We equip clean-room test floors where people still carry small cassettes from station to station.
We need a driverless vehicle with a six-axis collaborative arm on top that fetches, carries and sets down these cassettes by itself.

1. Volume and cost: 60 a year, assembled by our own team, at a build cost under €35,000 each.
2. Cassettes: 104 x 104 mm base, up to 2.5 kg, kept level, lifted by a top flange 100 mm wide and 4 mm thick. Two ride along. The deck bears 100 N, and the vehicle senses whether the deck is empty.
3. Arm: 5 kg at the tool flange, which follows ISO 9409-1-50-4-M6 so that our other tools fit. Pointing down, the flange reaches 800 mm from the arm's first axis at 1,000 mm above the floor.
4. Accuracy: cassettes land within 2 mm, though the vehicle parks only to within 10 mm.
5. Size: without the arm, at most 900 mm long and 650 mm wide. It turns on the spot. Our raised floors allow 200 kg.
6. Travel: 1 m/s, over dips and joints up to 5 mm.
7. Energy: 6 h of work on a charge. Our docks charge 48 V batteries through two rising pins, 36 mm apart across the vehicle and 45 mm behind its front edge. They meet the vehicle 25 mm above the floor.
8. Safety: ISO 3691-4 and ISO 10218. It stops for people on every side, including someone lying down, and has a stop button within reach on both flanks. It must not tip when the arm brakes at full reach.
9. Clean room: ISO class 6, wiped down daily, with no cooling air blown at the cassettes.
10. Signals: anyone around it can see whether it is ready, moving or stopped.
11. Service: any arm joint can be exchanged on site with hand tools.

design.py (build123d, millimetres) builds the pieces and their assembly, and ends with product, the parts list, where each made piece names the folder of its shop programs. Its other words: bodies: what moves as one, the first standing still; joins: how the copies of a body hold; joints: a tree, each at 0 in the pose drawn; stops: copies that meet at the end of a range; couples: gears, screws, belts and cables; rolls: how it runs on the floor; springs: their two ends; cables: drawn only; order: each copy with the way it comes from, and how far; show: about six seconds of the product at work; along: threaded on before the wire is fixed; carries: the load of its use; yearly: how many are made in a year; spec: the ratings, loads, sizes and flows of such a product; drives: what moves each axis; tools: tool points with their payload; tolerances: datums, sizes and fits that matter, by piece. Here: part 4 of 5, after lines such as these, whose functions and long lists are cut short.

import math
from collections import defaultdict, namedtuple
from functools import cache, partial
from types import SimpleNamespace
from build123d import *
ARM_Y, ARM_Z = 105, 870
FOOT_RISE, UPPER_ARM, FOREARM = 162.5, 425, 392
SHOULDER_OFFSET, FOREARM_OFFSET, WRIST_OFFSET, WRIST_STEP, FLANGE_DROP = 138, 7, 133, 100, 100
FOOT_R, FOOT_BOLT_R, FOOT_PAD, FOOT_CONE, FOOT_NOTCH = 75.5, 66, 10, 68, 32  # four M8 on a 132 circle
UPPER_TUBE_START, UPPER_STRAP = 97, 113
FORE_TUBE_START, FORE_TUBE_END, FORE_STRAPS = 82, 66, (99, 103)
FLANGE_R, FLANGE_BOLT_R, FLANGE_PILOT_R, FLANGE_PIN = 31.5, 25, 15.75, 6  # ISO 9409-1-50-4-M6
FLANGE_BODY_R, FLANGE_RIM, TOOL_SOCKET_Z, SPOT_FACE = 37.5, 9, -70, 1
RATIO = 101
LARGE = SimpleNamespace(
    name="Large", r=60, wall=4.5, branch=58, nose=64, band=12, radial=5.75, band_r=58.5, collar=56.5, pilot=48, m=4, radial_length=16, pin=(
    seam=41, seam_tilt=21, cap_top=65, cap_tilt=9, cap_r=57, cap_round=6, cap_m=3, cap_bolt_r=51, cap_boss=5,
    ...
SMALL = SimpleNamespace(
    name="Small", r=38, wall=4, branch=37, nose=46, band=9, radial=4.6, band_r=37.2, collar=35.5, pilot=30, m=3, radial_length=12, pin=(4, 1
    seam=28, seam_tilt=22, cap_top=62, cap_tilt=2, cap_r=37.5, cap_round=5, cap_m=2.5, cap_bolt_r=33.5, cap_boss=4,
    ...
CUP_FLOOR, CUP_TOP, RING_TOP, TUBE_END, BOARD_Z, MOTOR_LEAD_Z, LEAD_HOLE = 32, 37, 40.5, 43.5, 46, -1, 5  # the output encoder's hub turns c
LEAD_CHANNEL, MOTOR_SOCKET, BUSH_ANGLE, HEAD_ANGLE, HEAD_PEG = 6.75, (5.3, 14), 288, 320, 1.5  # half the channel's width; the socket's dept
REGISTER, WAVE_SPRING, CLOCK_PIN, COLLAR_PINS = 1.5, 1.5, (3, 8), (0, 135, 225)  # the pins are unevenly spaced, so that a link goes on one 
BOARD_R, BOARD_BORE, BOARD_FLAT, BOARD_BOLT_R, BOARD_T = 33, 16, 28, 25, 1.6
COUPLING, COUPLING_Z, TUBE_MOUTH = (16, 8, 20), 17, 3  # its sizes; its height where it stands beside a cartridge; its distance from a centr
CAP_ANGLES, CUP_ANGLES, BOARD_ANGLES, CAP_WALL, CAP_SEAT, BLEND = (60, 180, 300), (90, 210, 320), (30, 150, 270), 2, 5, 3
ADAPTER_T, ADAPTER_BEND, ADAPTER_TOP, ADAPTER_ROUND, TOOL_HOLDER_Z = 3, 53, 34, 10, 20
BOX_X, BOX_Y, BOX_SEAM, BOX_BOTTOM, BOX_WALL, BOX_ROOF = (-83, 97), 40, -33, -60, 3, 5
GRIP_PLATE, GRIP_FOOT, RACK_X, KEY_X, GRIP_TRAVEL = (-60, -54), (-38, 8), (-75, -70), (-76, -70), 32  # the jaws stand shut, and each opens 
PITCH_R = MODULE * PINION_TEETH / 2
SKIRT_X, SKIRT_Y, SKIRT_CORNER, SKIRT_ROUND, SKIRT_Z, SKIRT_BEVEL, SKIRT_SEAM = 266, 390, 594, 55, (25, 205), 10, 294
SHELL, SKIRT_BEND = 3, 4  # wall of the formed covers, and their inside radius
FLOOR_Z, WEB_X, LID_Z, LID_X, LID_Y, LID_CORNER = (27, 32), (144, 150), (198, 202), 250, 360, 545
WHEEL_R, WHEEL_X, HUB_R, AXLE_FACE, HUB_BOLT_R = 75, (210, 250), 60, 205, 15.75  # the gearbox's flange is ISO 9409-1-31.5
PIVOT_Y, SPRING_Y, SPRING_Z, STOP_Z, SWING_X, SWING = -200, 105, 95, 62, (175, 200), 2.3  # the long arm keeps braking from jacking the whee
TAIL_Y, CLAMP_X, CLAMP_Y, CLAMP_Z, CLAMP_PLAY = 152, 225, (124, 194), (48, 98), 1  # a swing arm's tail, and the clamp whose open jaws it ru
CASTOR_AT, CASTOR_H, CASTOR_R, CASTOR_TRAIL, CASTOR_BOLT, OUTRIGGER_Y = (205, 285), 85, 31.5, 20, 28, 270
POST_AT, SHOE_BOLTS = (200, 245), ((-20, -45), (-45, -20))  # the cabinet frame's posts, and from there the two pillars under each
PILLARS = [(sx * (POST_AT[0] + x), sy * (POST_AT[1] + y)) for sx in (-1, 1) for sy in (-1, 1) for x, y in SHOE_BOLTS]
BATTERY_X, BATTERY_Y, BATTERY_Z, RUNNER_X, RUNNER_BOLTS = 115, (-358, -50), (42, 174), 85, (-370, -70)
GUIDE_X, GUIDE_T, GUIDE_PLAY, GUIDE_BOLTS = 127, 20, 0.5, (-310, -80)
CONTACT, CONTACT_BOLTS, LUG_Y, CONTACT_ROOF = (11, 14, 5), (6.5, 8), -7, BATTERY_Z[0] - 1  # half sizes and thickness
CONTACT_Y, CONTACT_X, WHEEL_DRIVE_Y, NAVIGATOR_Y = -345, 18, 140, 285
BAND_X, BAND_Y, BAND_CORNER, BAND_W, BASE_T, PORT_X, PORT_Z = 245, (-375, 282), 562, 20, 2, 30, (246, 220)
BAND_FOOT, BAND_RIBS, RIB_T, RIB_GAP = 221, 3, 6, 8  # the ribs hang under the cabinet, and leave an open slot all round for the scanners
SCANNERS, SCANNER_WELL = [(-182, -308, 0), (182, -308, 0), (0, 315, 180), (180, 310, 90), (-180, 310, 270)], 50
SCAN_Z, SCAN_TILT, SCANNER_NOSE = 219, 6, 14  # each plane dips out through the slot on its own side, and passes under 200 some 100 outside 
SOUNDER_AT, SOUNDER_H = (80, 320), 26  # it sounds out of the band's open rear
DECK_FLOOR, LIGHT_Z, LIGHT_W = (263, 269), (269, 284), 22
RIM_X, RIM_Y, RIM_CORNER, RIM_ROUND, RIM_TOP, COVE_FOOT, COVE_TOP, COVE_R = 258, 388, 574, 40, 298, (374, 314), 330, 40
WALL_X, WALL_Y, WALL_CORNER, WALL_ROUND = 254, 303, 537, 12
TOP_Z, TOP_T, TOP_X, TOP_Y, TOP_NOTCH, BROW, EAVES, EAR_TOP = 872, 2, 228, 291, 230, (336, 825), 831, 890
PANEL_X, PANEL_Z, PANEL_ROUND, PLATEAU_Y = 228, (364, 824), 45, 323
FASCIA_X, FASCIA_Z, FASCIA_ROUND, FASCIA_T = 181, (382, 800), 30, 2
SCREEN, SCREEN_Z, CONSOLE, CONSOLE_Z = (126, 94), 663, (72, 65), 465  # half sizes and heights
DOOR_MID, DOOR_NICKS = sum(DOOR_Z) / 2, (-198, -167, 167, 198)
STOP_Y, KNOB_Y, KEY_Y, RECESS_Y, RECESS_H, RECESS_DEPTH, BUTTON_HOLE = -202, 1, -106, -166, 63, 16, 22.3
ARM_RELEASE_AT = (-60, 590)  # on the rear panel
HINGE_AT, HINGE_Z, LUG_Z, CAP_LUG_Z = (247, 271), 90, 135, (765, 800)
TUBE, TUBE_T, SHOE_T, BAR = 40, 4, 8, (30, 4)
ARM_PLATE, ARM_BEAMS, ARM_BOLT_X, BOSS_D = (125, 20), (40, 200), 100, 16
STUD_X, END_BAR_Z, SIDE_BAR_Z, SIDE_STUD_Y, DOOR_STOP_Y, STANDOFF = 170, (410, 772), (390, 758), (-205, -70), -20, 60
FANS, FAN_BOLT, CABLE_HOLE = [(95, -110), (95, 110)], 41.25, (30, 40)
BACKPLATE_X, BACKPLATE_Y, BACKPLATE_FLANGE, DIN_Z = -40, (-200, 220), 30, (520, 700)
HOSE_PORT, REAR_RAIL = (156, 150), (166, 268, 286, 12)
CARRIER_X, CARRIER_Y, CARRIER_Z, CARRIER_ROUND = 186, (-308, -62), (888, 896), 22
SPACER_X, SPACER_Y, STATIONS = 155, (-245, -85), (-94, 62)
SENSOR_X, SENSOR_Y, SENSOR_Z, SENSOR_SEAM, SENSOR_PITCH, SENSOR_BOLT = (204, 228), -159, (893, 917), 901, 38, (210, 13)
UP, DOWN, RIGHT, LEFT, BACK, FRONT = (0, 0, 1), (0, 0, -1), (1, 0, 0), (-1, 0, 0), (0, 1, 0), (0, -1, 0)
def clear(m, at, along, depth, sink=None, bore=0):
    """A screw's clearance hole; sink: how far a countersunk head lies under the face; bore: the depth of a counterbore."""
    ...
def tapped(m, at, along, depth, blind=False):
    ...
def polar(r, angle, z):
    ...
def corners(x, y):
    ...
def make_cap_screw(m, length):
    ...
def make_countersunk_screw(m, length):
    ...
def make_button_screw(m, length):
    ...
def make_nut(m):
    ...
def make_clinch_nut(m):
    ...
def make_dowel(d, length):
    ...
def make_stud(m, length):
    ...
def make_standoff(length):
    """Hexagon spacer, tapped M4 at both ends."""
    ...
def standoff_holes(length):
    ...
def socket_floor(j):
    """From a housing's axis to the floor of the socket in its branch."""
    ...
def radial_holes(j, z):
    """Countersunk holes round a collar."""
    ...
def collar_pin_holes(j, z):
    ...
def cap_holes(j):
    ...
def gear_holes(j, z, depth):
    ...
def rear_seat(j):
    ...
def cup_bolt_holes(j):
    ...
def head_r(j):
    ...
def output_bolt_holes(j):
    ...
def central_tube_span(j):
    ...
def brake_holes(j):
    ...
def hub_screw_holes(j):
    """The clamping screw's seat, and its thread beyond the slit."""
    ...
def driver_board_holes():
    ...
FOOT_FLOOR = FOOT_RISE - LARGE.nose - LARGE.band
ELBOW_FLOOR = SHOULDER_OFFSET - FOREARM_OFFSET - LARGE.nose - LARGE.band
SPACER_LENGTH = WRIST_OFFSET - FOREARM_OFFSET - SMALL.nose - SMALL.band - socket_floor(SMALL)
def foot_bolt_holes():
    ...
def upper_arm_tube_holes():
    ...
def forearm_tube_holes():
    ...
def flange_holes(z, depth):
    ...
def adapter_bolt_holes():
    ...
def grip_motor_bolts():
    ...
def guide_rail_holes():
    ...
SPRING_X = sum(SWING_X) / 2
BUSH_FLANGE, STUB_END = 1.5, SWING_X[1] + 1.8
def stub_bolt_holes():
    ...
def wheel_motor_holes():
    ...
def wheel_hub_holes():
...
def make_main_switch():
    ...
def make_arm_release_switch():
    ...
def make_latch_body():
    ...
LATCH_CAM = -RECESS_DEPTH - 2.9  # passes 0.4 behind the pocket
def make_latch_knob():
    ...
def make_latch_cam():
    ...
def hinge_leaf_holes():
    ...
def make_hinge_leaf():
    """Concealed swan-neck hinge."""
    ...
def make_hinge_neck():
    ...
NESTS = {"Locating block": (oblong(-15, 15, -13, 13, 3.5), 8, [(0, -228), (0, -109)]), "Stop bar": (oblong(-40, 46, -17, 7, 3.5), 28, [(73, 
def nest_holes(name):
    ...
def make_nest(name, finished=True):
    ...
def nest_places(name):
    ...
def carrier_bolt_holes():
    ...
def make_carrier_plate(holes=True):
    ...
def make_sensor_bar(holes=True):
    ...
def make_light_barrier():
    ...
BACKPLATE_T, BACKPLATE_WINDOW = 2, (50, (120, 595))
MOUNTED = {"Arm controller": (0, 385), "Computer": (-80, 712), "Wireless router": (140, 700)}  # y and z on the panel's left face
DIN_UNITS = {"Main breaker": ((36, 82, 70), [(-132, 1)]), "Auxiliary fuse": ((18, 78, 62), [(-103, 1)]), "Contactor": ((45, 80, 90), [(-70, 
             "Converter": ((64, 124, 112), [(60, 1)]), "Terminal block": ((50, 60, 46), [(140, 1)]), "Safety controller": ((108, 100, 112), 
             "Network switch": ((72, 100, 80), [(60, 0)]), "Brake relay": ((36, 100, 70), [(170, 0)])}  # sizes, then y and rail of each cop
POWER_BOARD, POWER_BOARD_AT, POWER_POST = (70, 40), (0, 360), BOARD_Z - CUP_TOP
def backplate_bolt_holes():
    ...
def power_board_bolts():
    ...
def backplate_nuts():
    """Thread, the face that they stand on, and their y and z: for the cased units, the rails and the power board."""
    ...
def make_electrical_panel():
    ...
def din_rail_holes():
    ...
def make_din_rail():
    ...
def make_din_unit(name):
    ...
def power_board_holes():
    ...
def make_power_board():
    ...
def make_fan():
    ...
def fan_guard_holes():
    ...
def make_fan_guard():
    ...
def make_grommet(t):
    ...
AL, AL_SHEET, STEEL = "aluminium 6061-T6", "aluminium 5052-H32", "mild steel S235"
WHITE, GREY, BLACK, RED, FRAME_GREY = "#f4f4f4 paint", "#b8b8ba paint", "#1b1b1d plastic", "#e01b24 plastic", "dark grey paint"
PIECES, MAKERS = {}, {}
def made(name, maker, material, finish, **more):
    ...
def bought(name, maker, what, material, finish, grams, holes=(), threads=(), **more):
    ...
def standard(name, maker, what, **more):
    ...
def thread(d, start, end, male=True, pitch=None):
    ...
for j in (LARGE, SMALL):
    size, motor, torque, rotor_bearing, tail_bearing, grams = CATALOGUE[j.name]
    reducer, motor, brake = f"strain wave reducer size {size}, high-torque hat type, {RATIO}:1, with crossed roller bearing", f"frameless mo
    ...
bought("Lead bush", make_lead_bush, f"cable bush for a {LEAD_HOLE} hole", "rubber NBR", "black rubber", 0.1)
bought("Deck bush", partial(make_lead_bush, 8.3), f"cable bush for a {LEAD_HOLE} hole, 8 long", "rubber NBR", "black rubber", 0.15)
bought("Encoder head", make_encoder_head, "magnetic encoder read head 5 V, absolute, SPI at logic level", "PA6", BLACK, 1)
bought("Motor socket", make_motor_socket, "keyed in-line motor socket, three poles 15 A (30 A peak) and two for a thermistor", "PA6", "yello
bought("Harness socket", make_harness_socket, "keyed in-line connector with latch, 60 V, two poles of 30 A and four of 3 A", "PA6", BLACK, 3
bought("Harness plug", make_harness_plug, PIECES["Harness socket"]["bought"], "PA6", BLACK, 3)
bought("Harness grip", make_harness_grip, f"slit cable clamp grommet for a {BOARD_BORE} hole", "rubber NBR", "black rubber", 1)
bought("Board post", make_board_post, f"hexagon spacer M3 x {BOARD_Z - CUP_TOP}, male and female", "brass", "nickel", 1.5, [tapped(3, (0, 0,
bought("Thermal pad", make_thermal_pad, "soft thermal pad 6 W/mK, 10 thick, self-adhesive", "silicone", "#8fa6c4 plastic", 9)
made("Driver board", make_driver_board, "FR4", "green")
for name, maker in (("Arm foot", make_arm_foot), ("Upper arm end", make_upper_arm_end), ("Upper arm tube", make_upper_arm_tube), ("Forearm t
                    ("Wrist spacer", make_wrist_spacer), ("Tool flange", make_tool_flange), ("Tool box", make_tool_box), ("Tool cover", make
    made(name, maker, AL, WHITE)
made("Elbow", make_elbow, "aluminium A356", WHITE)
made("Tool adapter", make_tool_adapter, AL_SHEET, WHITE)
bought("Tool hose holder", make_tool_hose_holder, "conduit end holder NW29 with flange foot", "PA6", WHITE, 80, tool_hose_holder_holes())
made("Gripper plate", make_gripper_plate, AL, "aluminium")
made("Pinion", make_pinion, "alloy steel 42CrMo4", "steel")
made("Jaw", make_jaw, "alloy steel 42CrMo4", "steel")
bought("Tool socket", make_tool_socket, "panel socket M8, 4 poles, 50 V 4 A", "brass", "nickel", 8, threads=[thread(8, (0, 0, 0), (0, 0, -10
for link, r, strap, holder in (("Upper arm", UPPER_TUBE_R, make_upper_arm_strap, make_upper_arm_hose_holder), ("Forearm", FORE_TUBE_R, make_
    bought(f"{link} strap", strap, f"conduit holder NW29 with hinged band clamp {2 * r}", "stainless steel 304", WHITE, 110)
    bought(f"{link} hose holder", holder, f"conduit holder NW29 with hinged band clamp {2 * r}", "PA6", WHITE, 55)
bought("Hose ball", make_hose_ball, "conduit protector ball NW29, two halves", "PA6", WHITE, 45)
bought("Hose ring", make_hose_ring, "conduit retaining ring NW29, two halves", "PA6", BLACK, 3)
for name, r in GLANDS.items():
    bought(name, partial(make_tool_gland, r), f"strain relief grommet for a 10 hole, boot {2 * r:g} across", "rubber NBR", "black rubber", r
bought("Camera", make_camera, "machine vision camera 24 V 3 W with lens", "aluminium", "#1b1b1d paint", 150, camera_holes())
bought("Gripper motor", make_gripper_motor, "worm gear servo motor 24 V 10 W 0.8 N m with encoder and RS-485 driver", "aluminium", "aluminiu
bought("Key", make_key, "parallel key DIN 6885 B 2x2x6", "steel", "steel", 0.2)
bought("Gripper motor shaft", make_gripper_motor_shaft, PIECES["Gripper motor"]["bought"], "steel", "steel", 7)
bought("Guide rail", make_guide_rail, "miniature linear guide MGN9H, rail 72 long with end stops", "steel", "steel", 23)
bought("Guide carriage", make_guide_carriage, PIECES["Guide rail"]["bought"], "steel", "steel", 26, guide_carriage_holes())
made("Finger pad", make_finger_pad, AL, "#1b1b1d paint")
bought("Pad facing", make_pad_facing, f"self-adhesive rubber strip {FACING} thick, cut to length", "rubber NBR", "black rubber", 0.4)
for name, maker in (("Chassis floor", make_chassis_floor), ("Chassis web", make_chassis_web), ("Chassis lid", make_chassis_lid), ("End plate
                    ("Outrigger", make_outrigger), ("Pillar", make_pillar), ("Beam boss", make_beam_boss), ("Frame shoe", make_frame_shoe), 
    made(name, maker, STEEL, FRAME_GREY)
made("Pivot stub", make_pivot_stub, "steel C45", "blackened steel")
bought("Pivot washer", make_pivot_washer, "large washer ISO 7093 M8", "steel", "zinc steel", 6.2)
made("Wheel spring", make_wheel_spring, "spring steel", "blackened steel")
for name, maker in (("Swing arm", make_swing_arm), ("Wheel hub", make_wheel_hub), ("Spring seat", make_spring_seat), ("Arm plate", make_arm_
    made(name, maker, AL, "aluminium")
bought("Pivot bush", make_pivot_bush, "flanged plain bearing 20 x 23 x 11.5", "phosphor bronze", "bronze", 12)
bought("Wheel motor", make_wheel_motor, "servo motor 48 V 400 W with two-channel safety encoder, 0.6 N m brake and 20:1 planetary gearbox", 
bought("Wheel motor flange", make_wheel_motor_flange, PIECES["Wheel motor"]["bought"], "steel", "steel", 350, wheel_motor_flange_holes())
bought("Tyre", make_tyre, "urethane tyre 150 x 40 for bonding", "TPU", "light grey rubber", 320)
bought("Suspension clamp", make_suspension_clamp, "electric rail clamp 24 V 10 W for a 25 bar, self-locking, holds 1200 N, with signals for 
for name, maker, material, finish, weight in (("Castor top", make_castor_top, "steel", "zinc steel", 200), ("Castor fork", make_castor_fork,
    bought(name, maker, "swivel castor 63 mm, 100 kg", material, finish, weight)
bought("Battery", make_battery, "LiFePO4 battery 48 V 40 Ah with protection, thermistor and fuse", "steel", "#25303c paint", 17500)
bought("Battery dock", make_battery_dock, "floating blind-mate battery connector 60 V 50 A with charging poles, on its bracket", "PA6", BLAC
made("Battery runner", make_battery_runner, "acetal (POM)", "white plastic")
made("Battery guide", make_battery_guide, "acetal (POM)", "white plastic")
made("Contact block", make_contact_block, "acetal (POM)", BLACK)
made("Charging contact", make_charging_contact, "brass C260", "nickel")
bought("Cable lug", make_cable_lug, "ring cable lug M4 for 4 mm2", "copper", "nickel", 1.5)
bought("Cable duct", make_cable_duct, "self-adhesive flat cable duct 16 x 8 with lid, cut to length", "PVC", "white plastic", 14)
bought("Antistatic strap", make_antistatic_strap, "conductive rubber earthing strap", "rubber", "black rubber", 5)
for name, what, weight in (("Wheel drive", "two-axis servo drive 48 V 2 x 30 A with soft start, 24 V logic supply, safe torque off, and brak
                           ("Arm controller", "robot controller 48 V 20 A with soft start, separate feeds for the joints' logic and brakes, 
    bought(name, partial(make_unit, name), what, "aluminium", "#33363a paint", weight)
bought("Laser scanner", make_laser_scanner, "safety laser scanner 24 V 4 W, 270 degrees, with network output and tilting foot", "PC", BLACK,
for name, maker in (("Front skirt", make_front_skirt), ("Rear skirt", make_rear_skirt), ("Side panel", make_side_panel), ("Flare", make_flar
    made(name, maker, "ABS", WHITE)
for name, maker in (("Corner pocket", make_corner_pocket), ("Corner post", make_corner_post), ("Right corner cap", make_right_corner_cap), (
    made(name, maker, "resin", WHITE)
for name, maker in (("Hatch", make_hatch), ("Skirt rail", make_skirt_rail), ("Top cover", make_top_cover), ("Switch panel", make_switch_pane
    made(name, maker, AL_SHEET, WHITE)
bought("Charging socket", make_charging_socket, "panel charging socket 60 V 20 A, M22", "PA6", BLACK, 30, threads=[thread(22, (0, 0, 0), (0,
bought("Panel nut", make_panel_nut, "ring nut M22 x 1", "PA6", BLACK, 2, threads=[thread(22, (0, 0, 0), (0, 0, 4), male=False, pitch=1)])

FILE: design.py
made("Band base", make_band_base, "ABS", BLACK)
made("Band rib", make_band_rib, "ABS", BLACK)
made("Band spacer", make_band_spacer, "ABS", BLACK)
made("Service port", make_service_port, "resin", "#1b1b1d paint")
bought("Network socket", make_network_socket, "panel coupler RJ45", "PA6", "nickel", 12, coupler_holes())
bought("USB socket", make_usb_socket, "panel coupler USB-A", "PA6", BLACK, 9, coupler_holes())

made("Cabinet floor", make_cabinet_floor, AL_SHEET, GREY)
made("Light band", make_light_band, "acrylic", "#19f0f0 plastic")
bought("LED strip", make_led_strip, "RGB LED strip 24 V 20 W, self-adhesive", "PET", "#19f0f0 plastic", 60)
bought("Sounder", make_sounder, "panel buzzer 22 mm, 24 V 0.5 W, 85 dB", "PA6", BLACK, 25, threads=[thread(22, (0, 0, 0), (0, 0, -14), pitch=1)])
made("Flare rib", make_flare_rib, "ABS", "white plastic")
made("Rear rail", make_rear_rail, AL, WHITE)
made("Hose port", make_hose_port, AL, "#1b1b1d paint")
made("Fascia", make_fascia, AL_SHEET, "#d6d4d3 paint")
made("Electrical panel", make_electrical_panel, "galvanised steel DX51D", "zinc steel")
made("Carrier plate", make_carrier_plate, AL, GREY)
made("Sensor bar", make_sensor_bar, AL, GREY)
made("Power board", make_power_board, "FR4", "green")
for name in NESTS:
    made(name, partial(make_nest, name), "acetal (POM)", "white plastic")
for name, maker, glass, half, what, weight in (("Screen", make_screen, make_screen_glass, SCREEN, "touch screen 10.4 inch 24 V 12 W", 1400), ("Operator panel", make_operator_panel, make_operator_panel_glass, CONSOLE, "operator panel 24 V 3 W with display, three keys and stop button", 450)):
    bought(name, maker, what, "aluminium", "#222224 paint", weight, threads=[thread(4, (x, 0, z), (x, 11, z)) for x, z in bezel_studs(half)])
    bought(f"{name} glass", glass, what, "glass", "#5c5a57 paint", weight // 12)
bought("Operator stop button", make_operator_stop_button, PIECES["Operator panel"]["bought"], "PC", RED, 12)
bought("Stop switch", make_stop_switch, "emergency stop switch 22 mm, two break contacts", "PA6", BLACK, 40, threads=[thread(22, (0, 0, 0), (0, 0, -14), pitch=1)])
bought("Stop button", make_stop_button, PIECES["Stop switch"]["bought"], "PC", RED, 15)
bought("Main switch", make_main_switch, "rotary switch 22 mm, 24 V 5 A", "PA6", BLACK, 45, threads=[thread(22, (0, 0, 0), (0, 0, -12), pitch=1)])
bought("Brake release switch", make_main_switch, "rotary switch 22 mm with spring return, two contacts, 60 V 5 A", "PA6", BLACK, 45, threads=[thread(22, (0, 0, 0), (0, 0, -12), pitch=1)])
bought("Arm release switch", make_arm_release_switch, "key switch 22 mm with spring return, two contacts, 24 V 2 A", "PA6", BLACK, 50, threads=[thread(22, (0, 0, 0), (0, 0, -12), pitch=1)])
bought("Latch body", make_latch_body, "quarter-turn latch 22 mm with knob and spring detent", "zinc", BLACK, 35, threads=[thread(22, (0, 0, 0), (0, 0, -17), pitch=1)])
bought("Latch knob", make_latch_knob, PIECES["Latch body"]["bought"], "PA6", BLACK, 35, [tapped(5, (0, 0, LATCH_CAM), UP, 9, True)])
bought("Latch cam", make_latch_cam, PIECES["Latch body"]["bought"], "steel", "zinc steel", 30)
bought("Hinge leaf", make_hinge_leaf, "concealed swan-neck friction hinge", "steel", "zinc steel", 35)
bought("Hinge neck", make_hinge_neck, PIECES["Hinge leaf"]["bought"], "steel", "zinc steel", 45)
bought("Light barrier", make_light_barrier, "light barrier 24 V, sender or receiver", "PC", BLACK, 6)
bought("DIN rail", make_din_rail, "top-hat rail 35 x 7.5, 360 long", "steel", "zinc steel", 120)
for name, what, weight in (("Main breaker", "circuit breaker 60 V DC 40 A, two poles", 250), ("Contactor", "safety contactor 60 V DC 40 A, coil 24 V", 480), ("Converter", "DC converter 48 V to 24 V 240 W", 900), ("Converter fuse", "fuse holder with 10 x 38 fuse, 10 A DC", 60), ("Terminal block", "fused distribution block 57 A, outlets of 30 A and 20 A", 160),
                           ("Auxiliary fuse", "fuse holder with 10 x 38 fuse, 2 A DC", 60), ("Brake relay", "safety relay, two force-guided contacts in series, 60 V DC 3 A, coil 24 V", 200),
                           ("Safety controller", "safety controller 24 V 5 W with network port and speed monitor for two encoders", 550), ("IO module", "input and output module 24 V 2 W with four dimming outputs of 1 A", 210), ("Network switch", "network switch 24 V 6 W, twelve ports", 420)):
    bought(name, partial(make_din_unit, name), what, "PA6", "#c9cbc8 plastic", weight)
bought("Fan", make_fan, "fan 92 mm 24 V 3 W", "PBT-GF30", BLACK, 95)
bought("Fan guard", make_fan_guard, "finger guard for a 92 mm fan", "PA6", BLACK, 14)
for name, t in (("Floor grommet", DECK_FLOOR[1] - DECK_FLOOR[0]), ("Panel grommet", BACKPLATE_T)):
    bought(name, partial(make_grommet, t), f"grommet for a 50 hole in {t} mm", "rubber NBR", "black rubber", 10)
for name, length, weight in (("Standoff", STANDOFF, 23), ("Short standoff", PROP, 10)):
    bought(name, partial(make_standoff, length), f"hexagon spacer M4 x {length}, tapped at both ends", "steel", "zinc steel", weight, standoff_holes(length))


# ---------------------------------------------------------------- Places, joins and order of assembly
PLACES, BODIES, JOINS, ORDER = defaultdict(list), defaultdict(list), [], []
JOINTS, COUPLES, DRIVES, STOPS, SPRINGS, ROLLING = [], [], [], [], [], []
HERE, BASE = Location(), "vehicle"
HALF_TURN = Rot(0, 0, 180)
SCREW_KINDS = {"cap": ("Cap screw", "ISO4762", make_cap_screw), "sunk": ("Countersunk screw", "ISO10642", make_countersunk_screw), "button": ("Button screw", "ISO7380", make_button_screw)}


def frame(origin, z, x=None):
    return Plane(origin, x_dir=x, z_dir=z).location


def spot(place, point):
    return [round(v, 3) for v in (place * Pos(*point)).position]


def way(place, direction):
    return [round(b - a, 4) for a, b in zip(place.position, (place * Pos(*direction)).position)]


def turned_over(z):
    """Half a turn about the Y axis at this height: what was right is left."""
    return Pos(0, 0, 2 * z) * Rot(0, 180, 0)


class Bench:
    """Pieces in the order in which they go together, in a frame of their own and on one body."""

    def __init__(self, place=HERE, body=BASE, name=None):
        self.place, self.body, self.name, self.steps = place, body, name, [] if name else ORDER

    def within(self, place=HERE, body=None):
        other = Bench(self.place * place, body or self.body, self.name)
        other.steps = self.steps
        return other

    def aside(self, name, place=HERE, body=None):
        return Bench(self.place * place, body or self.body, name)

    def lay(self, name, place=HERE, body=None):
        PLACES[name].append(self.place * place)
        BODIES[body or self.body].append(f"{name}-{len(PLACES[name])}")
        return BODIES[body or self.body][-1]

    def step(self, copies, come=None, travel=60, **more):
        self.steps.append({"put": copies, **({"from": way(self.place, come), "travel": travel} if come else {}), **more})
        return copies

    def put(self, name, come=None, travel=60, place=HERE, body=None, **joins):
        """joins: glue, weld, press, clamp or snap, each with the copies that it holds to."""
        copy = self.step([self.lay(name, place, body)], come, travel)[0]
        for kind, others in joins.items():
            JOINS.extend([copy, other, kind] for other in ([others] if isinstance(others, str) else others))
        return copy

    def mount(self, other, come, travel, **more):
        ORDER.append({"group": other.name, "steps": other.steps})
        self.step([f"@{other.name}"], come, travel, **more)

    def fasten(self, name, places, travel, via=None, **more):
        """via: the points that lead from a screw's place out of the cabinet."""
        if via:
            for at, out in places:
                stops = [Vector(at), Vector(at) + Vector(out) * travel, *map(Vector, via(*at))]
                self.step([self.lay(name, frame(at, out))], path=[way(self.place, b - a) for a, b in zip(stops, stops[1:])])
            return []
        by_way = defaultdict(list)
        for at, out in places:
            by_way[tuple(round(v, 4) for v in out)].append(self.lay(name, frame(at, out)))
        return [copy for out, copies in by_way.items() for copy in self.step(copies, out, travel, **more)]

    def locked(self, *screws, **more):
        """Screws from metal into metal that shake or turn get thread lock; screws through plastics get none, since it cracks them."""
        return self.screws(*screws, note=", thread lock", **more)

    def bright(self, *screws):
        """Light screws, for the white covers."""
        return self.screws(*screws, note=", zinc plated", finish="zinc steel")

    def screws(self, kind, m, length, holes, travel=None, note="", finish=None, **more):
        label, norm, maker = SCREW_KINDS[kind]
        name = standard(f"{label} M{m}x{length}{note}", partial(maker, m, length), f"{norm} M{m}x{length}", **({"finish": finish} if finish else {}))
        return self.fasten(name, [(Vector(h.at) + Vector(h.along) * h.seat, -Vector(h.along)) for h in holes], length + (min(holes[0].seat, 12) + 4 if travel is None else travel), **more)

    def nuts(self, m, points, out):
        return self.fasten(standard(f"Nut M{m}", partial(make_nut, m), f"ISO4032 M{m}"), [(p, out) for p in points], 14)

    def pins(self, name, points, out, travel, host):
        copies = self.fasten(name, [(p, out) for p in points], travel)
        JOINS.extend([copy, host, "press"] for copy in copies)
        return copies

    def dowels(self, d, length, points, out, host):
        return self.pins(standard(f"Dowel {d}x{length}", partial(make_dowel, d, length), f"ISO2338 {d}x{length}"), points, out, length + 5, host)

    def studs(self, points, out, host):
        """Pressed in flush and painted over with their sheet."""
        finish = PIECES[host.split("-")[0]]["finish"]
        return self.pins(standard("Door stud" if finish == WHITE else "Fascia stud", partial(make_stud, 4, 12), "STUD M4x12", finish=finish), points, out, 17, host)


def hinge(name, on, moves, at, axis, **more):
    JOINTS.append({"name": name, "type": "hinge", "on": on, "moves": moves, "at": list(at), "axis": list(axis), **more})


def through(m, points, along):
    return [clear(m, p, along, 0) for p in points]


SIDES = (("right", HERE), ("left", HALF_TURN))
robot = Bench()

# Chassis
floor = robot.put("Chassis floor")
webs = [robot.put("Chassis web", UP, 200, Pos(x, 0, 0), weld=floor) for x in (0, -sum(WEB_X))]
for _, turn in SIDES:
    robot.within(turn).put("End plate", FRONT, 30, weld=webs)
outriggers = []
for s, web, (_, turn) in zip((1, -1), webs, SIDES):
    side, brackets = robot.within(turn), []
    for end in (-1, 1):
        brackets.append(side.put("Castor plate", RIGHT, 130, Pos(CASTOR_AT[0], end * CASTOR_AT[1], 0), weld=web))
        outriggers.append(side.put("Outrigger", UP, 130, Pos(CASTOR_AT[0], end * OUTRIGGER_Y, 0), weld=[web, brackets[-1]]))
    side.put("Side frame", RIGHT, 30, weld=brackets + outriggers[-2:])
lid = robot.put("Chassis lid", UP, 30, weld=webs + outriggers)
for x, y in PILLARS:
    robot.put("Pillar", UP, 30, Pos(x, y, 0), weld=lid)
robot.step([robot.lay("Battery dock")], path=[[0, 0, -45], [0, -450, 0]])
robot.locked("cap", 4, 8, battery_dock_holes(), via=lambda x, y, z: [(x, y, 110), (x, -SKIRT_Y - 40, 110)])

# Drive wheels and castors
for s, web, (hand, _) in zip((1, -1), webs, SIDES):
    arm_body, wheel_body = f"{hand} swing arm", f"{hand} wheel"
    axle, pivot = (frame((0, y, WHEEL_R), (s, 0, 0), BACK) for y in (0, PIVOT_Y))
    stub = robot.within(pivot)
    stub.put("Pivot stub", UP, 140)
    stub.locked("cap", 6, 16, stub_bolt_holes())
    swing = robot.aside(arm_body, body=arm_body)
    arm = swing.put("Swing arm", place=Pos(s * SPRING_X, 0, WHEEL_R))
    swing.within(pivot).put("Pivot bush", DOWN, 20, Pos(0, 0, SWING_X[0]), press=arm)
    swing.within(pivot).put("Pivot bush", UP, 20, Pos(0, 0, SWING_X[1]) * Rot(180, 0, 0), press=arm)
    stop_pin = swing.dowels(10, 50, [(s * (WEB_X[0] - 1), SPRING_Y, STOP_Z)], (s, 0, 0), arm)[0]
    swing.locked("cap", 10, 12, through(10, [(s * SPRING_X, SPRING_Y, SPRING_Z)], DOWN))
    drive = swing.within(axle)
    motor = drive.step([drive.lay("Wheel motor"), drive.lay("Wheel motor flange", body=wheel_body)], DOWN, 45)
    drive.locked("cap", 4, 16, wheel_motor_holes())
    robot.mount(swing, (s, 0, 0), 260)
    stub.put("Pivot washer", UP, 80, Pos(0, 0, STUB_END))
    stub.locked("cap", 8, 16, through(8, [(0, 0, STUB_END + 2)], DOWN))
    clamp = robot.within(HERE if s > 0 else turned_over(sum(CLAMP_Z) / 2))
    robot.step([clamp.lay("Suspension clamp")], path=[[0, 32, 0], [s * 130, 0, 0]])
    clamp.locked("cap", 6, 70, suspension_clamp_holes())
    wheel = robot.aside(wheel_body, axle, wheel_body)
    tyre = wheel.put("Tyre", UP, 50, glue=wheel.put("Wheel hub"))
    robot.mount(wheel, (s, 0, 0), 80)
    robot.within(axle, wheel_body).locked("cap", 5, 20, wheel_hub_holes())
    spring = robot.put("Wheel spring", UP, 130, Pos(s * SPRING_X, SPRING_Y, SPRING_Z))
    seat = robot.within(Pos(s * SPRING_X, SPRING_Y, LID_Z[1]))
    seat.put("Spring seat", UP, 60)
    seat.locked("cap", 4, 10, spring_seat_holes())
    hinge(arm_body, BASE, arm_body, (s * SPRING_X, PIVOT_Y, WHEEL_R), RIGHT, range=[0, SWING])  # over a dip the wheel also drops by SWING, to the slot's other end
    hinge(wheel_body, arm_body, wheel_body, (s * WHEEL_X[0], 0, WHEEL_R), RIGHT)
    STOPS.append({"joint": arm_body, "at": SWING, "between": [stop_pin, web]})
    SPRINGS.append({"copy": spring, "from": [arm_body, [s * SPRING_X, SPRING_Y, SPRING_Z]], "to": [BASE, [s * SPRING_X, SPRING_Y, LID_Z[1]]]})
    DRIVES.append({"joint": wheel_body, "by": motor, "rated": 23, "peak": 60, "speed": 920, "brake": True})
    ROLLING.append([wheel_body, tyre])
for k, (x, y) in enumerate(corners(*CASTOR_AT), 1):
    castor, fork, roller = robot.within(Pos(x, y, 0)), f"castor {k}", f"castor {k} wheel"
    parts = castor.step([castor.lay("Castor top"), castor.lay("Castor fork", body=fork), castor.lay("Castor wheel", frame((0, CASTOR_TRAIL, CASTOR_R), RIGHT), roller)], DOWN, 80)
    castor.locked("cap", 6, 10, castor_holes())
    hinge(fork, BASE, fork, (x, y, CASTOR_H - 12), UP)
    hinge(roller, fork, roller, (x, y + CASTOR_TRAIL, CASTOR_R), RIGHT)
    ROLLING.append([roller, parts[2]])

# Battery and the vehicle's electrics
contacts = robot.aside("charging contacts")
contacts.put("Contact block")
for s in (-1, 1):
    contact = contacts.aside(f"contact {len(PLACES['Cable lug']) + 1}", Pos(s * CONTACT_X, CONTACT_Y, CONTACT_Z))
    contact.put("Charging contact")
    contact.put("Cable lug", UP, 10, Pos(0, LUG_Y, CONTACT[2]))
    contact.locked("button", 4, 6, through(4, [(0, LUG_Y, CONTACT[2] + LUG_T)], DOWN))
    contacts.mount(contact, DOWN, 20)
    contacts.within(contact.place).screws("sunk", 3, 12, charging_contact_holes()[:2])
robot.mount(contacts, UP, 30)
robot.screws("cap", 4, 8, contact_block_holes()[0])
robot.put("Cable duct", UP, 30, glue=floor)
robot.put("Antistatic strap", DOWN, 20, Pos(*STRAP_AT, 0))
robot.locked("cap", 4, 6, through(4, [(*STRAP_AT, FLOOR_Z[0] - 1.5)], UP))
for s in (-1, 1):
    runner = robot.within(Pos(s * RUNNER_X, 0, 0))
    runner.put("Battery runner", FRONT, 350)
    runner.screws("sunk", 5, 16, battery_runner_holes()[1:])
    robot.step([robot.lay("Battery guide", HERE if s > 0 else turned_over(FLOOR_Z[1] + GUIDE_T / 2))], path=[[0, 0, 15], [-s * 60, 0, 0], [0, -350, 0]])
    robot.screws("cap", 5, 25, through(5, [(s * GUIDE_X, y, FLOOR_Z[1] + GUIDE_T) for y in GUIDE_BOLTS], DOWN))
robot.put("Battery", FRONT, 380)
robot.screws("cap", 5, 20, battery_holes())
for name, y in (("Wheel drive", WHEEL_DRIVE_Y), ("Navigation controller", NAVIGATOR_Y)):
    unit = robot.within(Pos(0, y, FLOOR_Z[1]))
    unit.put(name, BACK, SKIRT_Y + 80 - y)
    unit.locked("cap", 4, 8, unit_holes(name))

# Skirt and ribbed band
nose = robot.aside("front skirt")
pocket = robot.aside("corner pocket")
JOINS.append([pocket.put("Corner pocket"), nose.put("Front skirt"), "glue"])
inlet = pocket.within(socket_plane(SOCKET_DEPTH).location)
inlet.put("Charging socket", UP, 30)
inlet.put("Panel nut", DOWN, 15, Pos(0, 0, SOCKET_DEPTH - 24))
nose.mount(pocket, DOWN, 200)
robot.mount(nose, FRONT, 110)
robot.put("Rear skirt", BACK, 110, HALF_TURN)
robot.within(HALF_TURN).screws("button", 4, 8, skirt_top_holes(False))
for _, turn in SIDES:
    side = robot.within(turn)
    side.screws("button", 4, 8, skirt_bolt_holes())
    side.put("Hatch", FRONT, 20)
    side.bright("sunk", 4, 8, hatch_holes())
    side.put("Skirt rail", RIGHT, 60)
    side.put("Side panel", RIGHT, 20)
    side.bright("button", 4, 8, side_panel_holes() + skirt_rail_bolt_hole())
band = robot.put("Band base", UP, 70, Pos(0, 0, SKIRT_Z[1]))
robot.within(Pos(0, 0, SKIRT_Z[1])).screws("button", 4, 10, band_base_holes())
service = robot.aside("service port")
service.put("Service port", glue=band)
for name, z in zip(("Network socket", "USB socket"), PORT_Z):
    service.put(name, BACK, 25, Pos(0, PORT_FACE, z))
service.screws("cap", 2.5, 8, port_holes())
robot.mount(service, FRONT, 50)

# Cabinet floor with light band, flares and sills
tray = robot.aside("cabinet floor")
tray.put("Cabinet floor")
for x, y in FANS:
    unit = tray.within(Pos(x, y, DECK_FLOOR[1]))
    unit.put("Fan", UP, 80)
    unit.put("Fan guard", UP, 80)
    unit.screws("cap", 4, 35, fan_guard_holes())
for at in SCANNERS:
    unit = tray.within(scanner_place(*at))
    unit.put("Laser scanner", way(Rot(SCAN_TILT, 0, 0), UP), 80)
    unit.screws("cap", 4, 10, scanner_holes())
sounder = tray.within(frame((*SOUNDER_AT, DECK_FLOOR[0]), DOWN))
sounder.put("Sounder", UP, 35)
sounder.put("Panel nut", DOWN, 30, Pos(0, 0, DECK_FLOOR[0] - DECK_FLOOR[1] - 4))
tray.put("LED strip", UP, 40, glue=tray.put("Light band", UP, 40))
for hand, turn in zip(("front", "rear"), (HERE, HALF_TURN)):
    flare = tray.aside(f"{hand} flare", turn)
    flare.put("Flare rib", DOWN, 20, glue=flare.put("Flare"))
    tray.mount(flare, UP, 30)
    tray.put("Sill", UP, 140, turn)
tray.screws("sunk", 4, 30, rim_bolt_holes())
for k in reversed(range(BAND_RIBS)):
    rib = tray.within(Pos(0, 0, BAND_FOOT + k * (RIB_T + RIB_GAP)))
    rib.put("Band spacer", DOWN, 70, Pos(0, 0, RIB_T))
    rib.put("Band rib", DOWN, 70)
rib.screws("sunk", 4, 50, band_rib_holes())
tray.put("Floor grommet", UP, 20, Pos(*CABLE_HOLE, DECK_FLOOR[0]))
robot.mount(tray, UP, 70)

# Electrical panel
panel = robot.aside("electrical panel")
sheet = panel.put("Electrical panel")
for m, out, points in backplate_nuts():
    nut = standard(f"Clinch nut M{m}", partial(make_clinch_nut, m), f"CLINCH M{m}")
    panel.pins(nut, [(BACKPLATE_X + BACKPLATE_T * (out == RIGHT), y, z) for y, z in points], out, 8, sheet)
panel.pins("Clinch nut M4", [h.at for h in backplate_bolt_holes()[1]], DOWN, 8, sheet)
panel.put("Panel grommet", RIGHT, 15, frame((BACKPLATE_X, *BACKPLATE_WINDOW[1]), RIGHT))
for name, (y, z) in MOUNTED.items():
    unit = panel.within(frame((BACKPLATE_X, y, z), LEFT, BACK))
    unit.put(name, UP, 20)
    unit.locked("cap", 4, 8, unit_holes(name))
DIN_X = BACKPLATE_X + BACKPLATE_T
for row, z in enumerate(DIN_Z):
    rail = panel.within(frame((DIN_X, 0, z), RIGHT, BACK))
    carrier = rail.put("DIN rail", UP, 20)
    rail.locked("button", 4, 6, din_rail_holes())
    for y, name in sorted((y, name) for name, (_, copies) in DIN_UNITS.items() for y, on in copies if on == row):
        rail.put(name, UP, 20, Pos(y, 0, 0), snap=carrier)
power = panel.within(frame((DIN_X, *POWER_BOARD_AT), RIGHT, BACK))
power.fasten("Board post", [((x, y, 0), UP) for x, y in power_board_bolts()], 10)
power.put("Power board", UP, 20, Pos(0, 0, POWER_POST))
power.within(Pos(0, 0, POWER_POST)).screws("cap", 3, 6, power_board_holes())
robot.mount(panel, UP, 160)
robot.locked("cap", 4, 8, backplate_bolt_holes()[0], via=lambda x, y, z: [(x + 30, y, z + 130)])

# Frame
cage, TUBE_Z = robot.aside("frame"), FRAME_TOP_Z - TUBE / 2
posts, shoes = [], []
for k, (x, y) in enumerate(corners(*POST_AT)):
    posts.append(cage.put("Frame post", UP if k else None, 60, Pos(x, y, 0) * Rot(0, 0, 180 * (y > 0))))
    cage.put("Frame shoe", DOWN, 20, Pos(x, y, 0) * Rot(0, 0, 180 + 90 * k), weld=posts[-1])
side_tubes = [cage.put(name, UP, 50, Pos(s * POST_AT[0], 0, TUBE_Z), weld=pair) for (name, s), pair in zip(SIDE_TUBES.items(), (posts[1:3], posts[::3]))]
for y, ends in ((-POST_AT[1], posts[:2]), (POST_AT[1], posts[2:]), (SPACER_Y[1], side_tubes)):
    cage.put("Frame cross tube", UP, 50, Pos(0, y, TUBE_Z), weld=ends)
for y in ARM_BEAMS:
    beam = cage.put("Arm beam", UP, 70, Pos(0, y, BEAM_TOP - TUBE / 2), weld=side_tubes)
    for s in (-1, 1):
        cage.put("Beam boss", UP, 50, Pos(s * ARM_BOLT_X, y, 0), weld=beam)
for turn, pair in ((HERE, posts[:2]), (HALF_TURN, posts[2:])):
    for z in END_BAR_Z:
        cage.within(turn).put("Frame end bar", FRONT, 20, Pos(0, 0, z), weld=pair)
DOOR_SIDES = (("right", Pos(0, 0, DOOR_MID)), ("left", turned_over(DOOR_MID) * Pos(0, 0, DOOR_MID)))
for (_, place), pair in zip(DOOR_SIDES, (posts[1:3], posts[::3])):
    for z in SIDE_BAR_Z:
        bar = cage.within(place * Pos(0, 0, z - DOOR_MID))
        bar.put("Frame side bar", RIGHT, 20, weld=pair)
        bar.put("Standoff", RIGHT, 20, frame((SIDE_BAR_X, DOOR_STOP_Y, 0), RIGHT))
        bar.screws("cap", 4, 12, through(4, [(SIDE_BAR_X - BAR[1], DOOR_STOP_Y, 0)], RIGHT))
BAR_BOLTS = through(4, [(x, BAR[1] - END_BAR_Y, z) for x, z in panel_studs()], FRONT)
cage.within(HALF_TURN).fasten("Standoff", [((x, -END_BAR_Y, z), FRONT) for x, z in panel_studs()], 20)
cage.within(HALF_TURN).screws("cap", 4, 12, BAR_BOLTS, via=lambda x, y, z: [(x, y + 30, DOOR_MID)])
SENSOR_LEADS = [(s * SENSOR_BOLT[0], SENSOR_Y + t * SENSOR_PITCH) for s in (-1, 1) for t in (-1, 1)]
for tube, leads in zip(side_tubes, (SENSOR_LEADS[2:], SENSOR_LEADS[:2])):
    cage.pins("Deck bush", [(x, y, FRAME_TOP_Z - TUBE + TUBE_T + 2.3) for x, y in leads], DOWN, 12, tube)

# Switch panels and doors go on while the frame is still empty, where a straight driver reaches their screws
for hand, place in DOOR_SIDES:
    side, door_body, latch_body = cage.within(place), f"{hand} door", f"{hand} latch"
    door = side.aside(door_body, body=door_body)
    sheet = door.put("Door")
    for z in (-HINGE_Z, HINGE_Z):
        knuckle = door.within(Pos(0, 0, z))
        knuckle.studs([(WALL_X, y, dz) for y, dz in LEAF_STUDS], LEFT, sheet)
        leaves = knuckle.step([knuckle.lay("Hinge leaf", body=BASE), knuckle.lay("Hinge neck")], LEFT, 20)
        knuckle.nuts(4, [(DOOR_IN - 3, y, dz) for y, dz in LEAF_STUDS], LEFT)
    latch = door.within(frame((WALL_X, KNOB_Y, 0), RIGHT, DOWN))
    lock = latch.step([latch.lay("Latch body"), latch.lay("Latch knob", body=latch_body)], UP, 30)
    latch.put("Panel nut", DOWN, 20, Pos(0, 0, -SHELL - 4))
    latch.put("Latch cam", DOWN, 10, body=latch_body)
    latch.within(body=latch_body).locked("cap", 5, 10, through(5, [(0, 0, LATCH_CAM - 3)], UP))
    side.mount(door, RIGHT, 90)
    for z in (-HINGE_Z, HINGE_Z):
        side.within(Pos(0, 0, z)).locked("cap", 4, 8, hinge_leaf_holes())
    fixed = side.aside(f"{hand} switch panel")
    sheet = fixed.put("Switch panel")
    fixed.studs([(WALL_X, y, z) for y, z in (*side_studs(), PROP_AT)], LEFT, sheet)
    fixed.fasten("Short standoff", [((DOOR_IN, *PROP_AT), LEFT)], 14)
    fixed.fasten("Standoff", [((DOOR_IN, y, z), LEFT) for y, z in side_studs()], 14)
    fixed.put("Door pocket", LEFT, 30, glue=sheet)
    button, key = fixed.within(frame((WALL_X, STOP_Y, 0), RIGHT)), fixed.within(frame((WALL_X - RECESS_DEPTH, KEY_Y, 0), RIGHT))
    button.step([button.lay("Stop switch"), button.lay("Stop button")], UP, 50)
    button.put("Panel nut", DOWN, 45, Pos(0, 0, -SHELL - 4))
    key.put("Main switch" if hand == "right" else "Brake release switch", UP, 60)
    key.put("Panel nut", DOWN, 40, Pos(0, 0, -6.5))
    side.mount(fixed, RIGHT, 60)
    side.screws("cap", 4, 12, through(4, [(SIDE_BAR_X - BAR[1], y, z) for y, z in side_studs()], RIGHT), via=lambda x, y, z: [(x - 60, y, 0), (x - 60, -RIM_Y, 0)])
    hinge(latch_body, door_body, latch_body, spot(latch.place, (0, 0, 0)), way(place, RIGHT), range=[0, 90], holds_by=lock)  # stops and detent are inside the bought latch
    hinge(door_body, BASE, door_body, spot(place, (*HINGE_AT, 0)), way(place, UP), range=[0, DOOR_OPEN], after={latch_body: 90}, holds_by=leaves)
robot.mount(cage, UP, 620)
robot.locked("cap", 10, 30, through(10, [(x, y, DECK_FLOOR[1] + SHOE_T) for x, y in PILLARS], DOWN), via=lambda x, y, z: [(math.copysign(STUD_X, x), math.copysign(v, y), h) for v, h in ((214, 330), (214, DOOR_MID), (RIM_Y, DOOR_MID))])
robot.locked("cap", 4, 10, through(4, [(BACKPLATE_BOLT_X, y, BEAM_TOP - TUBE + TUBE_T) for y in ARM_BEAMS], DOWN), 45)

# Deck, corner pieces and panels
plate_copy = robot.put("Arm plate", UP, 30)
robot.locked("cap", 8, 25, arm_plate_bolt_holes())
robot.dowels(8, 20, [(s * (FOOT_BOLT_R - 2), ARM_Y, ARM_Z - 10) for s in (-1, 1)], UP, plate_copy)
deck = robot.aside("top cover")
sheet = deck.put("Top cover")

deck.put("Hose port", UP, 15, Pos(*HOSE_PORT, TOP_Z), glue=sheet)
deck.put("Hose ring", DOWN, 15, Pos(*HOSE_PORT, TOP_Z))
deck.pins("Deck bush", [(x, y, TOP_Z + 0.3) for x, y in SENSOR_LEADS], DOWN, 12, sheet)
deck.put("Rear rail", UP, 10)
deck.locked("cap", 4, 8, through(4, [(*h.at[:2], FRAME_TOP_Z) for h in rear_rail_holes()], UP))
robot.mount(deck, UP, 70)
robot.locked("button", 4, 6, through(4, [(s * SPACER_X, POST_AT[1], TOP_Z) for s in (-1, 1)], DOWN))
for _, turn in SIDES:
    end = robot.within(turn)
    for s, cap, flip in ((1, "Right corner cap", HERE), (-1, "Left corner cap", turned_over(POST_MID))):
        end.put("Corner post", FRONT, 60, flip)
        end.put(cap, FRONT, 180)
        end.screws("cap", 4, 8, through(4, [(s * POST_AT[0], -POST_FACE - 4, z) for z in (POST_MID - LUG_Z, POST_MID + LUG_Z, *CAP_LUG_Z)], BACK))
face = robot.aside("front panel")
sheet = face.put("Fascia")
face.studs([(x, -PLATEAU_Y - FASCIA_T, z) for x, z in panel_studs()], BACK, sheet)
face.put("Front panel", BACK, 20)
face.fasten("Standoff", [((x, SHELL - PLATEAU_Y, z), BACK) for x, z in panel_studs()], 14)
screen, console = (face.within(Pos(0, -PLATEAU_Y - FASCIA_T, z)) for z in (SCREEN_Z, CONSOLE_Z))
screen.step([screen.lay("Screen"), screen.lay("Screen glass")], FRONT, 50)
case, glass, knob = console.step([console.lay("Operator panel"), console.lay("Operator panel glass"), console.lay("Operator stop button", frame((CONSOLE_STOP[0], -10, CONSOLE_STOP[1]), FRONT))], FRONT, 50)
JOINS += [[glass, case, "glue"], [knob, case, "press"]]  # the panel is sold as one unit, and its stop button latches in
face.nuts(4, [(x, SHELL - PLATEAU_Y, z) for x, z in bezel_bolts()], BACK)
robot.mount(face, FRONT, 90)
robot.screws("cap", 4, 12, BAR_BOLTS, via=lambda x, y, z: [(x, y + 30, DOOR_MID), (x, RIM_Y, DOOR_MID)])
rear = robot.within(HALF_TURN)
for _, turn in SIDES:
    bar = robot.aside(f"sensor bar {len(PLACES['Sensor bar']) + 1}", Pos(0, SENSOR_Y, 0) * turn)
    housing = bar.put("Sensor bar")
    for s in (-1, 1):
        bar.put("Light barrier", LEFT, 20, Pos(0, s * SENSOR_PITCH, 0), glue=housing)
    robot.mount(bar, UP, 30)
    robot.locked("cap", 5, 16, through(5, [spot(bar.place, (SENSOR_BOLT[0], s * SENSOR_BOLT[1], FRAME_TOP_Z - TUBE_T)) for s in (-1, 1)], UP), 45, via=lambda x, y, z: [(x, y, 680), (0.7 * x, y, 680), (0.7 * x, RIM_Y, 680)])
back_wall = rear.aside("rear panel")
back_wall.put("Rear panel")
arm_release = back_wall.within(frame((ARM_RELEASE_AT[0], -PLATEAU_Y, ARM_RELEASE_AT[1]), FRONT, UP))
arm_release.put("Arm release switch", UP, 45)
arm_release.put("Panel nut", DOWN, 40, Pos(0, 0, -SHELL - 4))
rear.mount(back_wall, FRONT, 50)
rear.screws("button", 4, 10, panel_holes(False))
robot.step([robot.lay("Carrier spacer", Pos(*h.at[:2], 0)) for h in carrier_bolt_holes()], UP, 30)
robot.put("Carrier plate", UP, 40)
robot.locked("sunk", 4, 30, carrier_bolt_holes())
for name in NESTS:
    for x, y in nest_places(name):
        nest = robot.within(Pos(x, y, CARRIER_Z[1]))
        nest.put(name, UP, 20)
        nest.screws("sunk", 3, 16, nest_holes(name))

# Arm: name, size, frame, the bodies of housing and output, range, and how far the output flange is turned to meet its collar's dowels.
# The ranges are the arm controller's; the bare joints turn 360 each way. No range is over a turn, so the output encoders know it at power-on.
# Within them the controller keeps the links clear of the deck, and the hose clear of the wrist: while a tool has the hose on it, wrist 3 works from -105 to 145
SHOULDER_Z = ARM_Z + FOOT_RISE
ELBOW_Z, WRIST_Y = SHOULDER_Z + UPPER_ARM, ARM_Y - FOREARM
Axle = namedtuple("Axle", "name size place housing output range clock")
AXES = [Axle("base", LARGE, frame((0, ARM_Y, SHOULDER_Z), UP, RIGHT), "shoulder", BASE, [-170, 170], 0),
        Axle("shoulder", LARGE, frame((SHOULDER_OFFSET, ARM_Y, SHOULDER_Z), RIGHT, UP), "upper arm", "shoulder", [-120, 120], -90),
        Axle("elbow", LARGE, frame((SHOULDER_OFFSET, ARM_Y, ELBOW_Z), RIGHT, DOWN), "upper arm", "forearm", [-250, 70], -90),  # 160 each way from straight
        Axle("wrist 1", SMALL, frame((FOREARM_OFFSET, WRIST_Y, ELBOW_Z), LEFT, BACK), "forearm", "wrist 1", [-180, 180], -90),
        Axle("wrist 2", SMALL, frame((WRIST_OFFSET, WRIST_Y, ELBOW_Z), BACK, LEFT), "wrist 1", "wrist 2", [-180, 180], 0),
        Axle("wrist 3", SMALL, frame((WRIST_OFFSET, WRIST_Y - WRIST_STEP, ELBOW_Z), UP, BACK), "wrist 2", "tool", [-180, 180], 0)]


def motor_socket_x(j):
    return j.stator_r - 0.5 + MOTOR_SOCKET[0] / 2


def close_cap(bench, j):
    bench.put("Harness grip", UP, 15, Pos(0, 0, BOARD_Z))
    bench.put(f"{j.name} cap", UP, 60)
    bench.bright("cap", j.cap_m, 12 if j is LARGE else 10, cap_holes(j))


def build_joint(axle, carried):
    """carried: the housing turns and the output stands on the link before.
    The board comes with its pigtails. One is laid into the branch and gets a socket; the other is threaded through the central tube and then gets a plug. The joint is tested on both before it is mounted."""
    j, size, spin = axle.size, axle.size.name, f"{axle.name} rotor"
    joint, cartridge, rotor, cup, output = (Bench(axle.place, body, f"{axle.name} {part}") for part, body in (("joint", axle.housing), ("cartridge", axle.housing), ("shaft", spin), ("cup", axle.housing), ("output", axle.output)))

    def bearing(bench, kind, z, inner_body, come):
        return bench.step([bench.lay(f"{size} {kind} inner ring", Pos(0, 0, z), inner_body), bench.lay(f"{size} {kind} outer ring", Pos(0, 0, z), axle.housing)], come, 40)

    can = cartridge.put(f"{size} motor can")
    cartridge.put(f"{size} shaft seal", DOWN, 15, press=can)
    cartridge.dowels(*CLOCK_PIN, [(-j.gear_bolt_r, 0, j.shoulder - CLOCK_PIN[1] / 2)], UP, can)
    stator = cartridge.put(f"{size} stator", UP, 45, glue=can)
    shaft = rotor.put(f"{size} rotor shaft")
    magnets = rotor.put(f"{size} rotor", UP, 65, glue=shaft)
    front = bearing(rotor, "bearing", j.front - j.bearing[1], spin, DOWN)
    cartridge.put(f"{size} wave spring", UP, 55)
    cartridge.mount(rotor, UP, 80)
    cartridge.put(f"{size} bearing plate", UP, 35)
    # Rear bearing and wave generator are each pressed on while the shaft's other end stands on the anvil
    back = bearing(cartridge, "bearing", rear_seat(j), spin, UP)
    gear = cartridge.step([cartridge.lay(f"{size} {part}", body=body) for part, body in (("wave generator", spin), ("flexspline", None), ("crossed roller ring", None), ("circular spline", axle.output))], DOWN, 35)
    _, disc = cartridge.step([cartridge.lay(f"{size} brake"), cartridge.lay(f"{size} brake disc", body=spin)], UP, 25)
    cartridge.locked("cap", j.brake_m, 16, brake_holes(j))
    cartridge.put(f"{size} motor encoder ring", UP, 10, body=spin, glue=shaft)
    hood, head = cup.put(f"{size} rear cup"), Rot(0, 0, HEAD_ANGLE) * Pos(head_r(j), 0, 0)
    cup.pins("Lead bush", [polar(head_r(j), BUSH_ANGLE, CUP_FLOOR - 0.5)], UP, 12, hood)
    cup.put("Encoder head", DOWN, 25, head * Pos(0, 0, CUP_FLOOR) * Rot(180, 0, 0), glue=hood)
    cup.put("Encoder head", UP, 10, head * Pos(0, 0, CUP_TOP), glue=hood)
    cartridge.mount(cup, UP, 30)
    cartridge.locked("cap", 3, 35, cup_bolt_holes(j))
    cartridge.put("Motor socket", RIGHT, 12, Pos(motor_socket_x(j), 0, CUP_TOP), glue=hood)
    joint.put(f"{size} housing")
    joint.mount(cartridge, DOWN, 120)
    joint.locked("cap", j.m, j.gear_length, gear_holes(j, j.gear_back, 0))
    hub = output.put(f"{size} output flange", place=Rot(0, 0, axle.clock))
    output.put(f"{size} inner seal", UP, 15, press=hub)
    tube = output.put(f"{size} central tube", UP, 20, glue=hub)
    joint.mount(output, DOWN, 130)
    joint.within(body=axle.output).locked("cap", j.m, j.out_length, output_bolt_holes(j))
    tail = bearing(joint, "tail bearing", CUP_TOP - j.tail[1], axle.output, UP)  # a flat punch presses on both rings
    collar = joint.within(Rot(0, 0, 90), axle.output)
    collar.put(f"{size} output encoder ring", UP, 30, clamp=tube)
    collar.locked("cap", 1.6, 6, hub_screw_holes(j)[0], travel=60)
    joint.fasten("Board post", [(polar(BOARD_BOLT_R, a, CUP_TOP), UP) for a in BOARD_ANGLES], 30)
    if j is LARGE:
        joint.put("Thermal pad", UP, 30, glue=hood)
    joint.put("Driver board", UP, 30, Pos(0, 0, BOARD_Z))
    joint.within(Pos(0, 0, BOARD_Z)).screws("cap", 3, 6, driver_board_holes())
    if axle is not AXES[-1]:  # the last joint stays open for the tool socket's lead, which takes the place of its tube's pigtail
        close_cap(joint, j)
    JOINS.extend([*([ring_, shaft, "press"] for ring_ in (front[0], back[0], gear[0])), [disc, shaft, "glue"], [tail[0], tube, "press"], [tail[1], hood, "press"]])
    at, axis = spot(axle.place, (0, 0, j.gear_face)), way(axle.place, UP)
    hinge(axle.name, *((axle.output, axle.housing) if carried else (axle.housing, axle.output)), at, axis, range=axle.range)
    hinge(spin, axle.housing, spin, spot(axle.place, (0, 0, 0)), axis)
    COUPLES.append({"follows": spin, "drive": axle.name, "ratio": -RATIO if carried else RATIO, "between": [gear[0], gear[1 if carried else 3]], "unit": True})
    DRIVES.append({"joint": axle.name, "by": [stator, magnets], "rated": j.rated, "peak": j.peak, "speed": 180, "brake": True})
    return joint


def close_collar(j, place, body, host, spigot):
    """Eight radial screws, three radial dowels and the band that covers them; place lies on the socket's floor.
    The dowels are pressed into the spigot and bedded in the collar with gap-filling retaining compound, so any joint fits any link without play."""
    collar = robot.within(place, body)
    collar.locked("sunk", j.m, j.radial_length, radial_holes(j, j.radial))
    for h in collar_pin_holes(j, j.radial):
        dowel, = collar.pins(f"{j.name} collar dowel", [Vector(h.at) + Vector(h.along) * (j.pin[1] + 0.5)], -Vector(h.along), 45, spigot)
        JOINS.append([dowel, host, "glue"])
    JOINS.append([collar.step([collar.lay(f"{j.name} seal band")], in_place="opened")[0], host, "press"])  # the endless band is parked on the link, and then stretched over the screws


def close_branch(k, spigot):
    axle = AXES[k]
    close_collar(axle.size, axle.place * frame((socket_floor(axle.size), 0, 0), RIGHT, BACK), axle.housing, f"{axle.size.name} housing-{k % 3 + 1}", spigot)


def tube_coupling(k):
    """Before the mouth of a joint's central tube; z runs from the socket to the plug."""
    return AXES[k].output, AXES[k].place * frame((0, 0, central_tube_span(AXES[k].size)[0] - TUBE_MOUTH - COUPLING[2] / 2), UP, BACK)


JOINT_IN_BRANCH = {1: 0, 4: 5}  # the joints whose output sits right in another's branch


def branch_coupling(k):
    """In the end of the link that a joint's branch takes, or upright beside the cartridge where it takes another joint."""
    j = AXES[k].size
    beside, ahead = frame((j.can_r + 1 + COUPLING[1] / 2, 0, COUPLING_Z), DOWN, BACK), frame((socket_floor(j) + COUPLING[2] / 2, 0, 0), RIGHT, BACK)
    return AXES[k].housing, AXES[k].place * (beside if k in JOINT_IN_BRANCH.values() else ahead)


def plug_in(coupling, *path):
    """Plug and socket are mated in front of the open collar, and stowed in it."""
    body, place = coupling
    return robot.step([robot.lay(name, place, body) for name in ("Harness socket", "Harness plug")], path=[list(move) for move in path])


def output_flange(k):
    return f"{AXES[k].size.name} output flange-{k % 3 + 1}"


def slip_on_holders(bench, link, tube, heights, toward):
    """They go over the tube before its ends; their hinged bands also open on the built arm"""
    for z, s in zip(heights, (1, -1)):
        place = frame((0, 0, z), DOWN, toward)
        parts = bench.step([bench.lay(f"{link} strap", place), bench.lay(f"{link} hose holder", place)], (0, 0, -s), 60)
        JOINS.append([parts[0], tube, "clamp"])


UPPER_HOLDERS, FORE_HOLDERS = (UPPER_STRAP, UPPER_ARM - UPPER_STRAP), (FORE_STRAPS[0], FOREARM - FORE_STRAPS[1])
joints = [build_joint(axle, k < 2) for k, axle in enumerate(AXES)]
foot = robot.within(Pos(0, ARM_Y, ARM_Z))
foot_copy = foot.put("Arm foot", UP, 30)
foot.locked("cap", 8, 25, foot_bolt_holes())
plug_in(tube_coupling(0), (0, 0, 40))
robot.mount(joints[0], UP, 30)
close_collar(LARGE, foot.place * Pos(0, 0, FOOT_FLOOR), BASE, foot_copy, output_flange(0))
plug_in(branch_coupling(0), (40, 0, 0))
robot.mount(joints[1], RIGHT, 30)
close_branch(0, output_flange(1))
upper = robot.aside("upper arm", frame((SHOULDER_OFFSET, ARM_Y, SHOULDER_Z), UP, BACK), "upper arm")
upper_tube = upper.put("Upper arm tube")
slip_on_holders(upper, "Upper arm", upper_tube, UPPER_HOLDERS, RIGHT)
upper_ends = [upper.put("Upper arm end", DOWN, 40, glue=upper_tube), upper.put("Upper arm end", UP, 40, turned_over(UPPER_ARM / 2), glue=upper_tube)]
upper.locked("sunk", 3, 8, upper_arm_tube_holes())
plug_in(branch_coupling(1), (0, 0, 30))
robot.mount(upper, UP, 30)
close_branch(1, upper_ends[0])
plug_in(branch_coupling(2), (0, 0, 30))
robot.mount(joints[2], UP, 30)
close_branch(2, upper_ends[1])
ELBOW_PLACE, FOREARM_PLACE = frame((FOREARM_OFFSET, ARM_Y, ELBOW_Z), RIGHT, FRONT), frame((FOREARM_OFFSET, ARM_Y, ELBOW_Z), FRONT, UP)
fore = robot.aside("forearm", FOREARM_PLACE, "forearm")
fore_tube = fore.put("Forearm tube")
slip_on_holders(fore, "Forearm", fore_tube, FORE_HOLDERS, RIGHT)
fore_end = fore.put("Forearm end", UP, 60, turned_over(FOREARM / 2), glue=fore_tube)
elbow_copy = fore.put("Elbow", DOWN, 40, FOREARM_PLACE.inverse() * ELBOW_PLACE, glue=fore_tube)
fore.locked("sunk", 3, 8, forearm_tube_holes())
plug_in(tube_coupling(2), (-30, 0, 0))
robot.mount(fore, LEFT, 30)
close_collar(LARGE, ELBOW_PLACE * Pos(0, 0, ELBOW_FLOOR), "forearm", elbow_copy, output_flange(2))
plug_in(branch_coupling(3), (0, -30, 0))
robot.mount(joints[3], FRONT, 20)
close_branch(3, fore_end)
SPACER_PLACE = AXES[4].place * frame((socket_floor(SMALL), 0, 0), RIGHT, BACK)
spacer = robot.put("Wrist spacer", RIGHT, 20, SPACER_PLACE, "wrist 1")
close_collar(SMALL, SPACER_PLACE * Pos(0, 0, SPACER_LENGTH), "wrist 1", spacer, output_flange(3))
plug_in(branch_coupling(4), (30, 0, 0))
robot.mount(joints[4], RIGHT, 20)
close_branch(4, spacer)
robot.mount(joints[5], FRONT, 30, aside={half: [0, 0, -10] for half in plug_in(branch_coupling(5), (0, -30, 0))})
close_branch(5, output_flange(4))
flange = robot.within(AXES[5].place, "tool")
flange_copy = flange.put("Tool flange", DOWN, 20)
close_collar(SMALL, flange.place * Pos(0, 0, -SMALL.nose - SMALL.band), "tool", flange_copy, output_flange(5))
flange.put("Tool socket", LEFT, 15, frame((SPOT_FACE - FLANGE_BODY_R, 0, TOOL_SOCKET_Z), LEFT))
close_cap(robot.within(AXES[5].place, AXES[5].housing), SMALL)

# Tool
TOOL_PLACE = Pos(WRIST_OFFSET, WRIST_Y - WRIST_STEP, ELBOW_Z - FLANGE_DROP)
tool = robot.within(TOOL_PLACE, "tool")
adapter = tool.aside("tool adapter")
adapter.put("Tool adapter")
adapter.put("Tool hose holder", FRONT, 10, frame((0, 0, TOOL_HOLDER_Z), UP, FRONT))
adapter.bright("cap", 4, 10, adapter_bolt_holes())
adapter.dowels(FLANGE_PIN, 14, [(0, FLANGE_BOLT_R, -ADAPTER_T - BOX_ROOF)], UP, adapter.put("Tool box", DOWN, 15))
tool.mount(adapter, DOWN, 50)
tool.locked("cap", 6, 16, flange_holes(-ADAPTER_T - BOX_ROOF, 0), 40)
gripper = tool.aside("gripper", Pos(0, 0, BOX_SEAM))
gripper.put("Gripper plate")
grip_motor = gripper.step([gripper.lay("Gripper motor"), gripper.lay("Gripper motor shaft", body="pinion")], RIGHT, 30)
gripper.locked("sunk", 3, 10, grip_motor_bolts())
JAWS = [(s, body, gripper.within(Rot(90 - 90 * s, 0, 0))) for s, body in ((1, "front jaw"), (-1, "rear jaw"))]
for _, jaw_body, half in JAWS:
    _, carriage = half.step([half.lay("Guide rail"), half.lay("Guide carriage", body=jaw_body)], LEFT, 25)
    half.locked("cap", 3, 8, guide_rail_holes()[:1])
    half.locked("cap", 3, 8, guide_rail_holes()[1:], aside={carriage: way(half.place, (0, -GRIP_TRAVEL, 0))})
pinion = gripper.put("Pinion", LEFT, 15, frame((RACK_X[0], 0, 0), RIGHT, UP), "pinion", glue=grip_motor[1])
gripper.put("Key", LEFT, 12, body="pinion", glue=grip_motor[1])
GRIP_TURN = round(math.degrees(GRIP_TRAVEL / PITCH_R), 1)
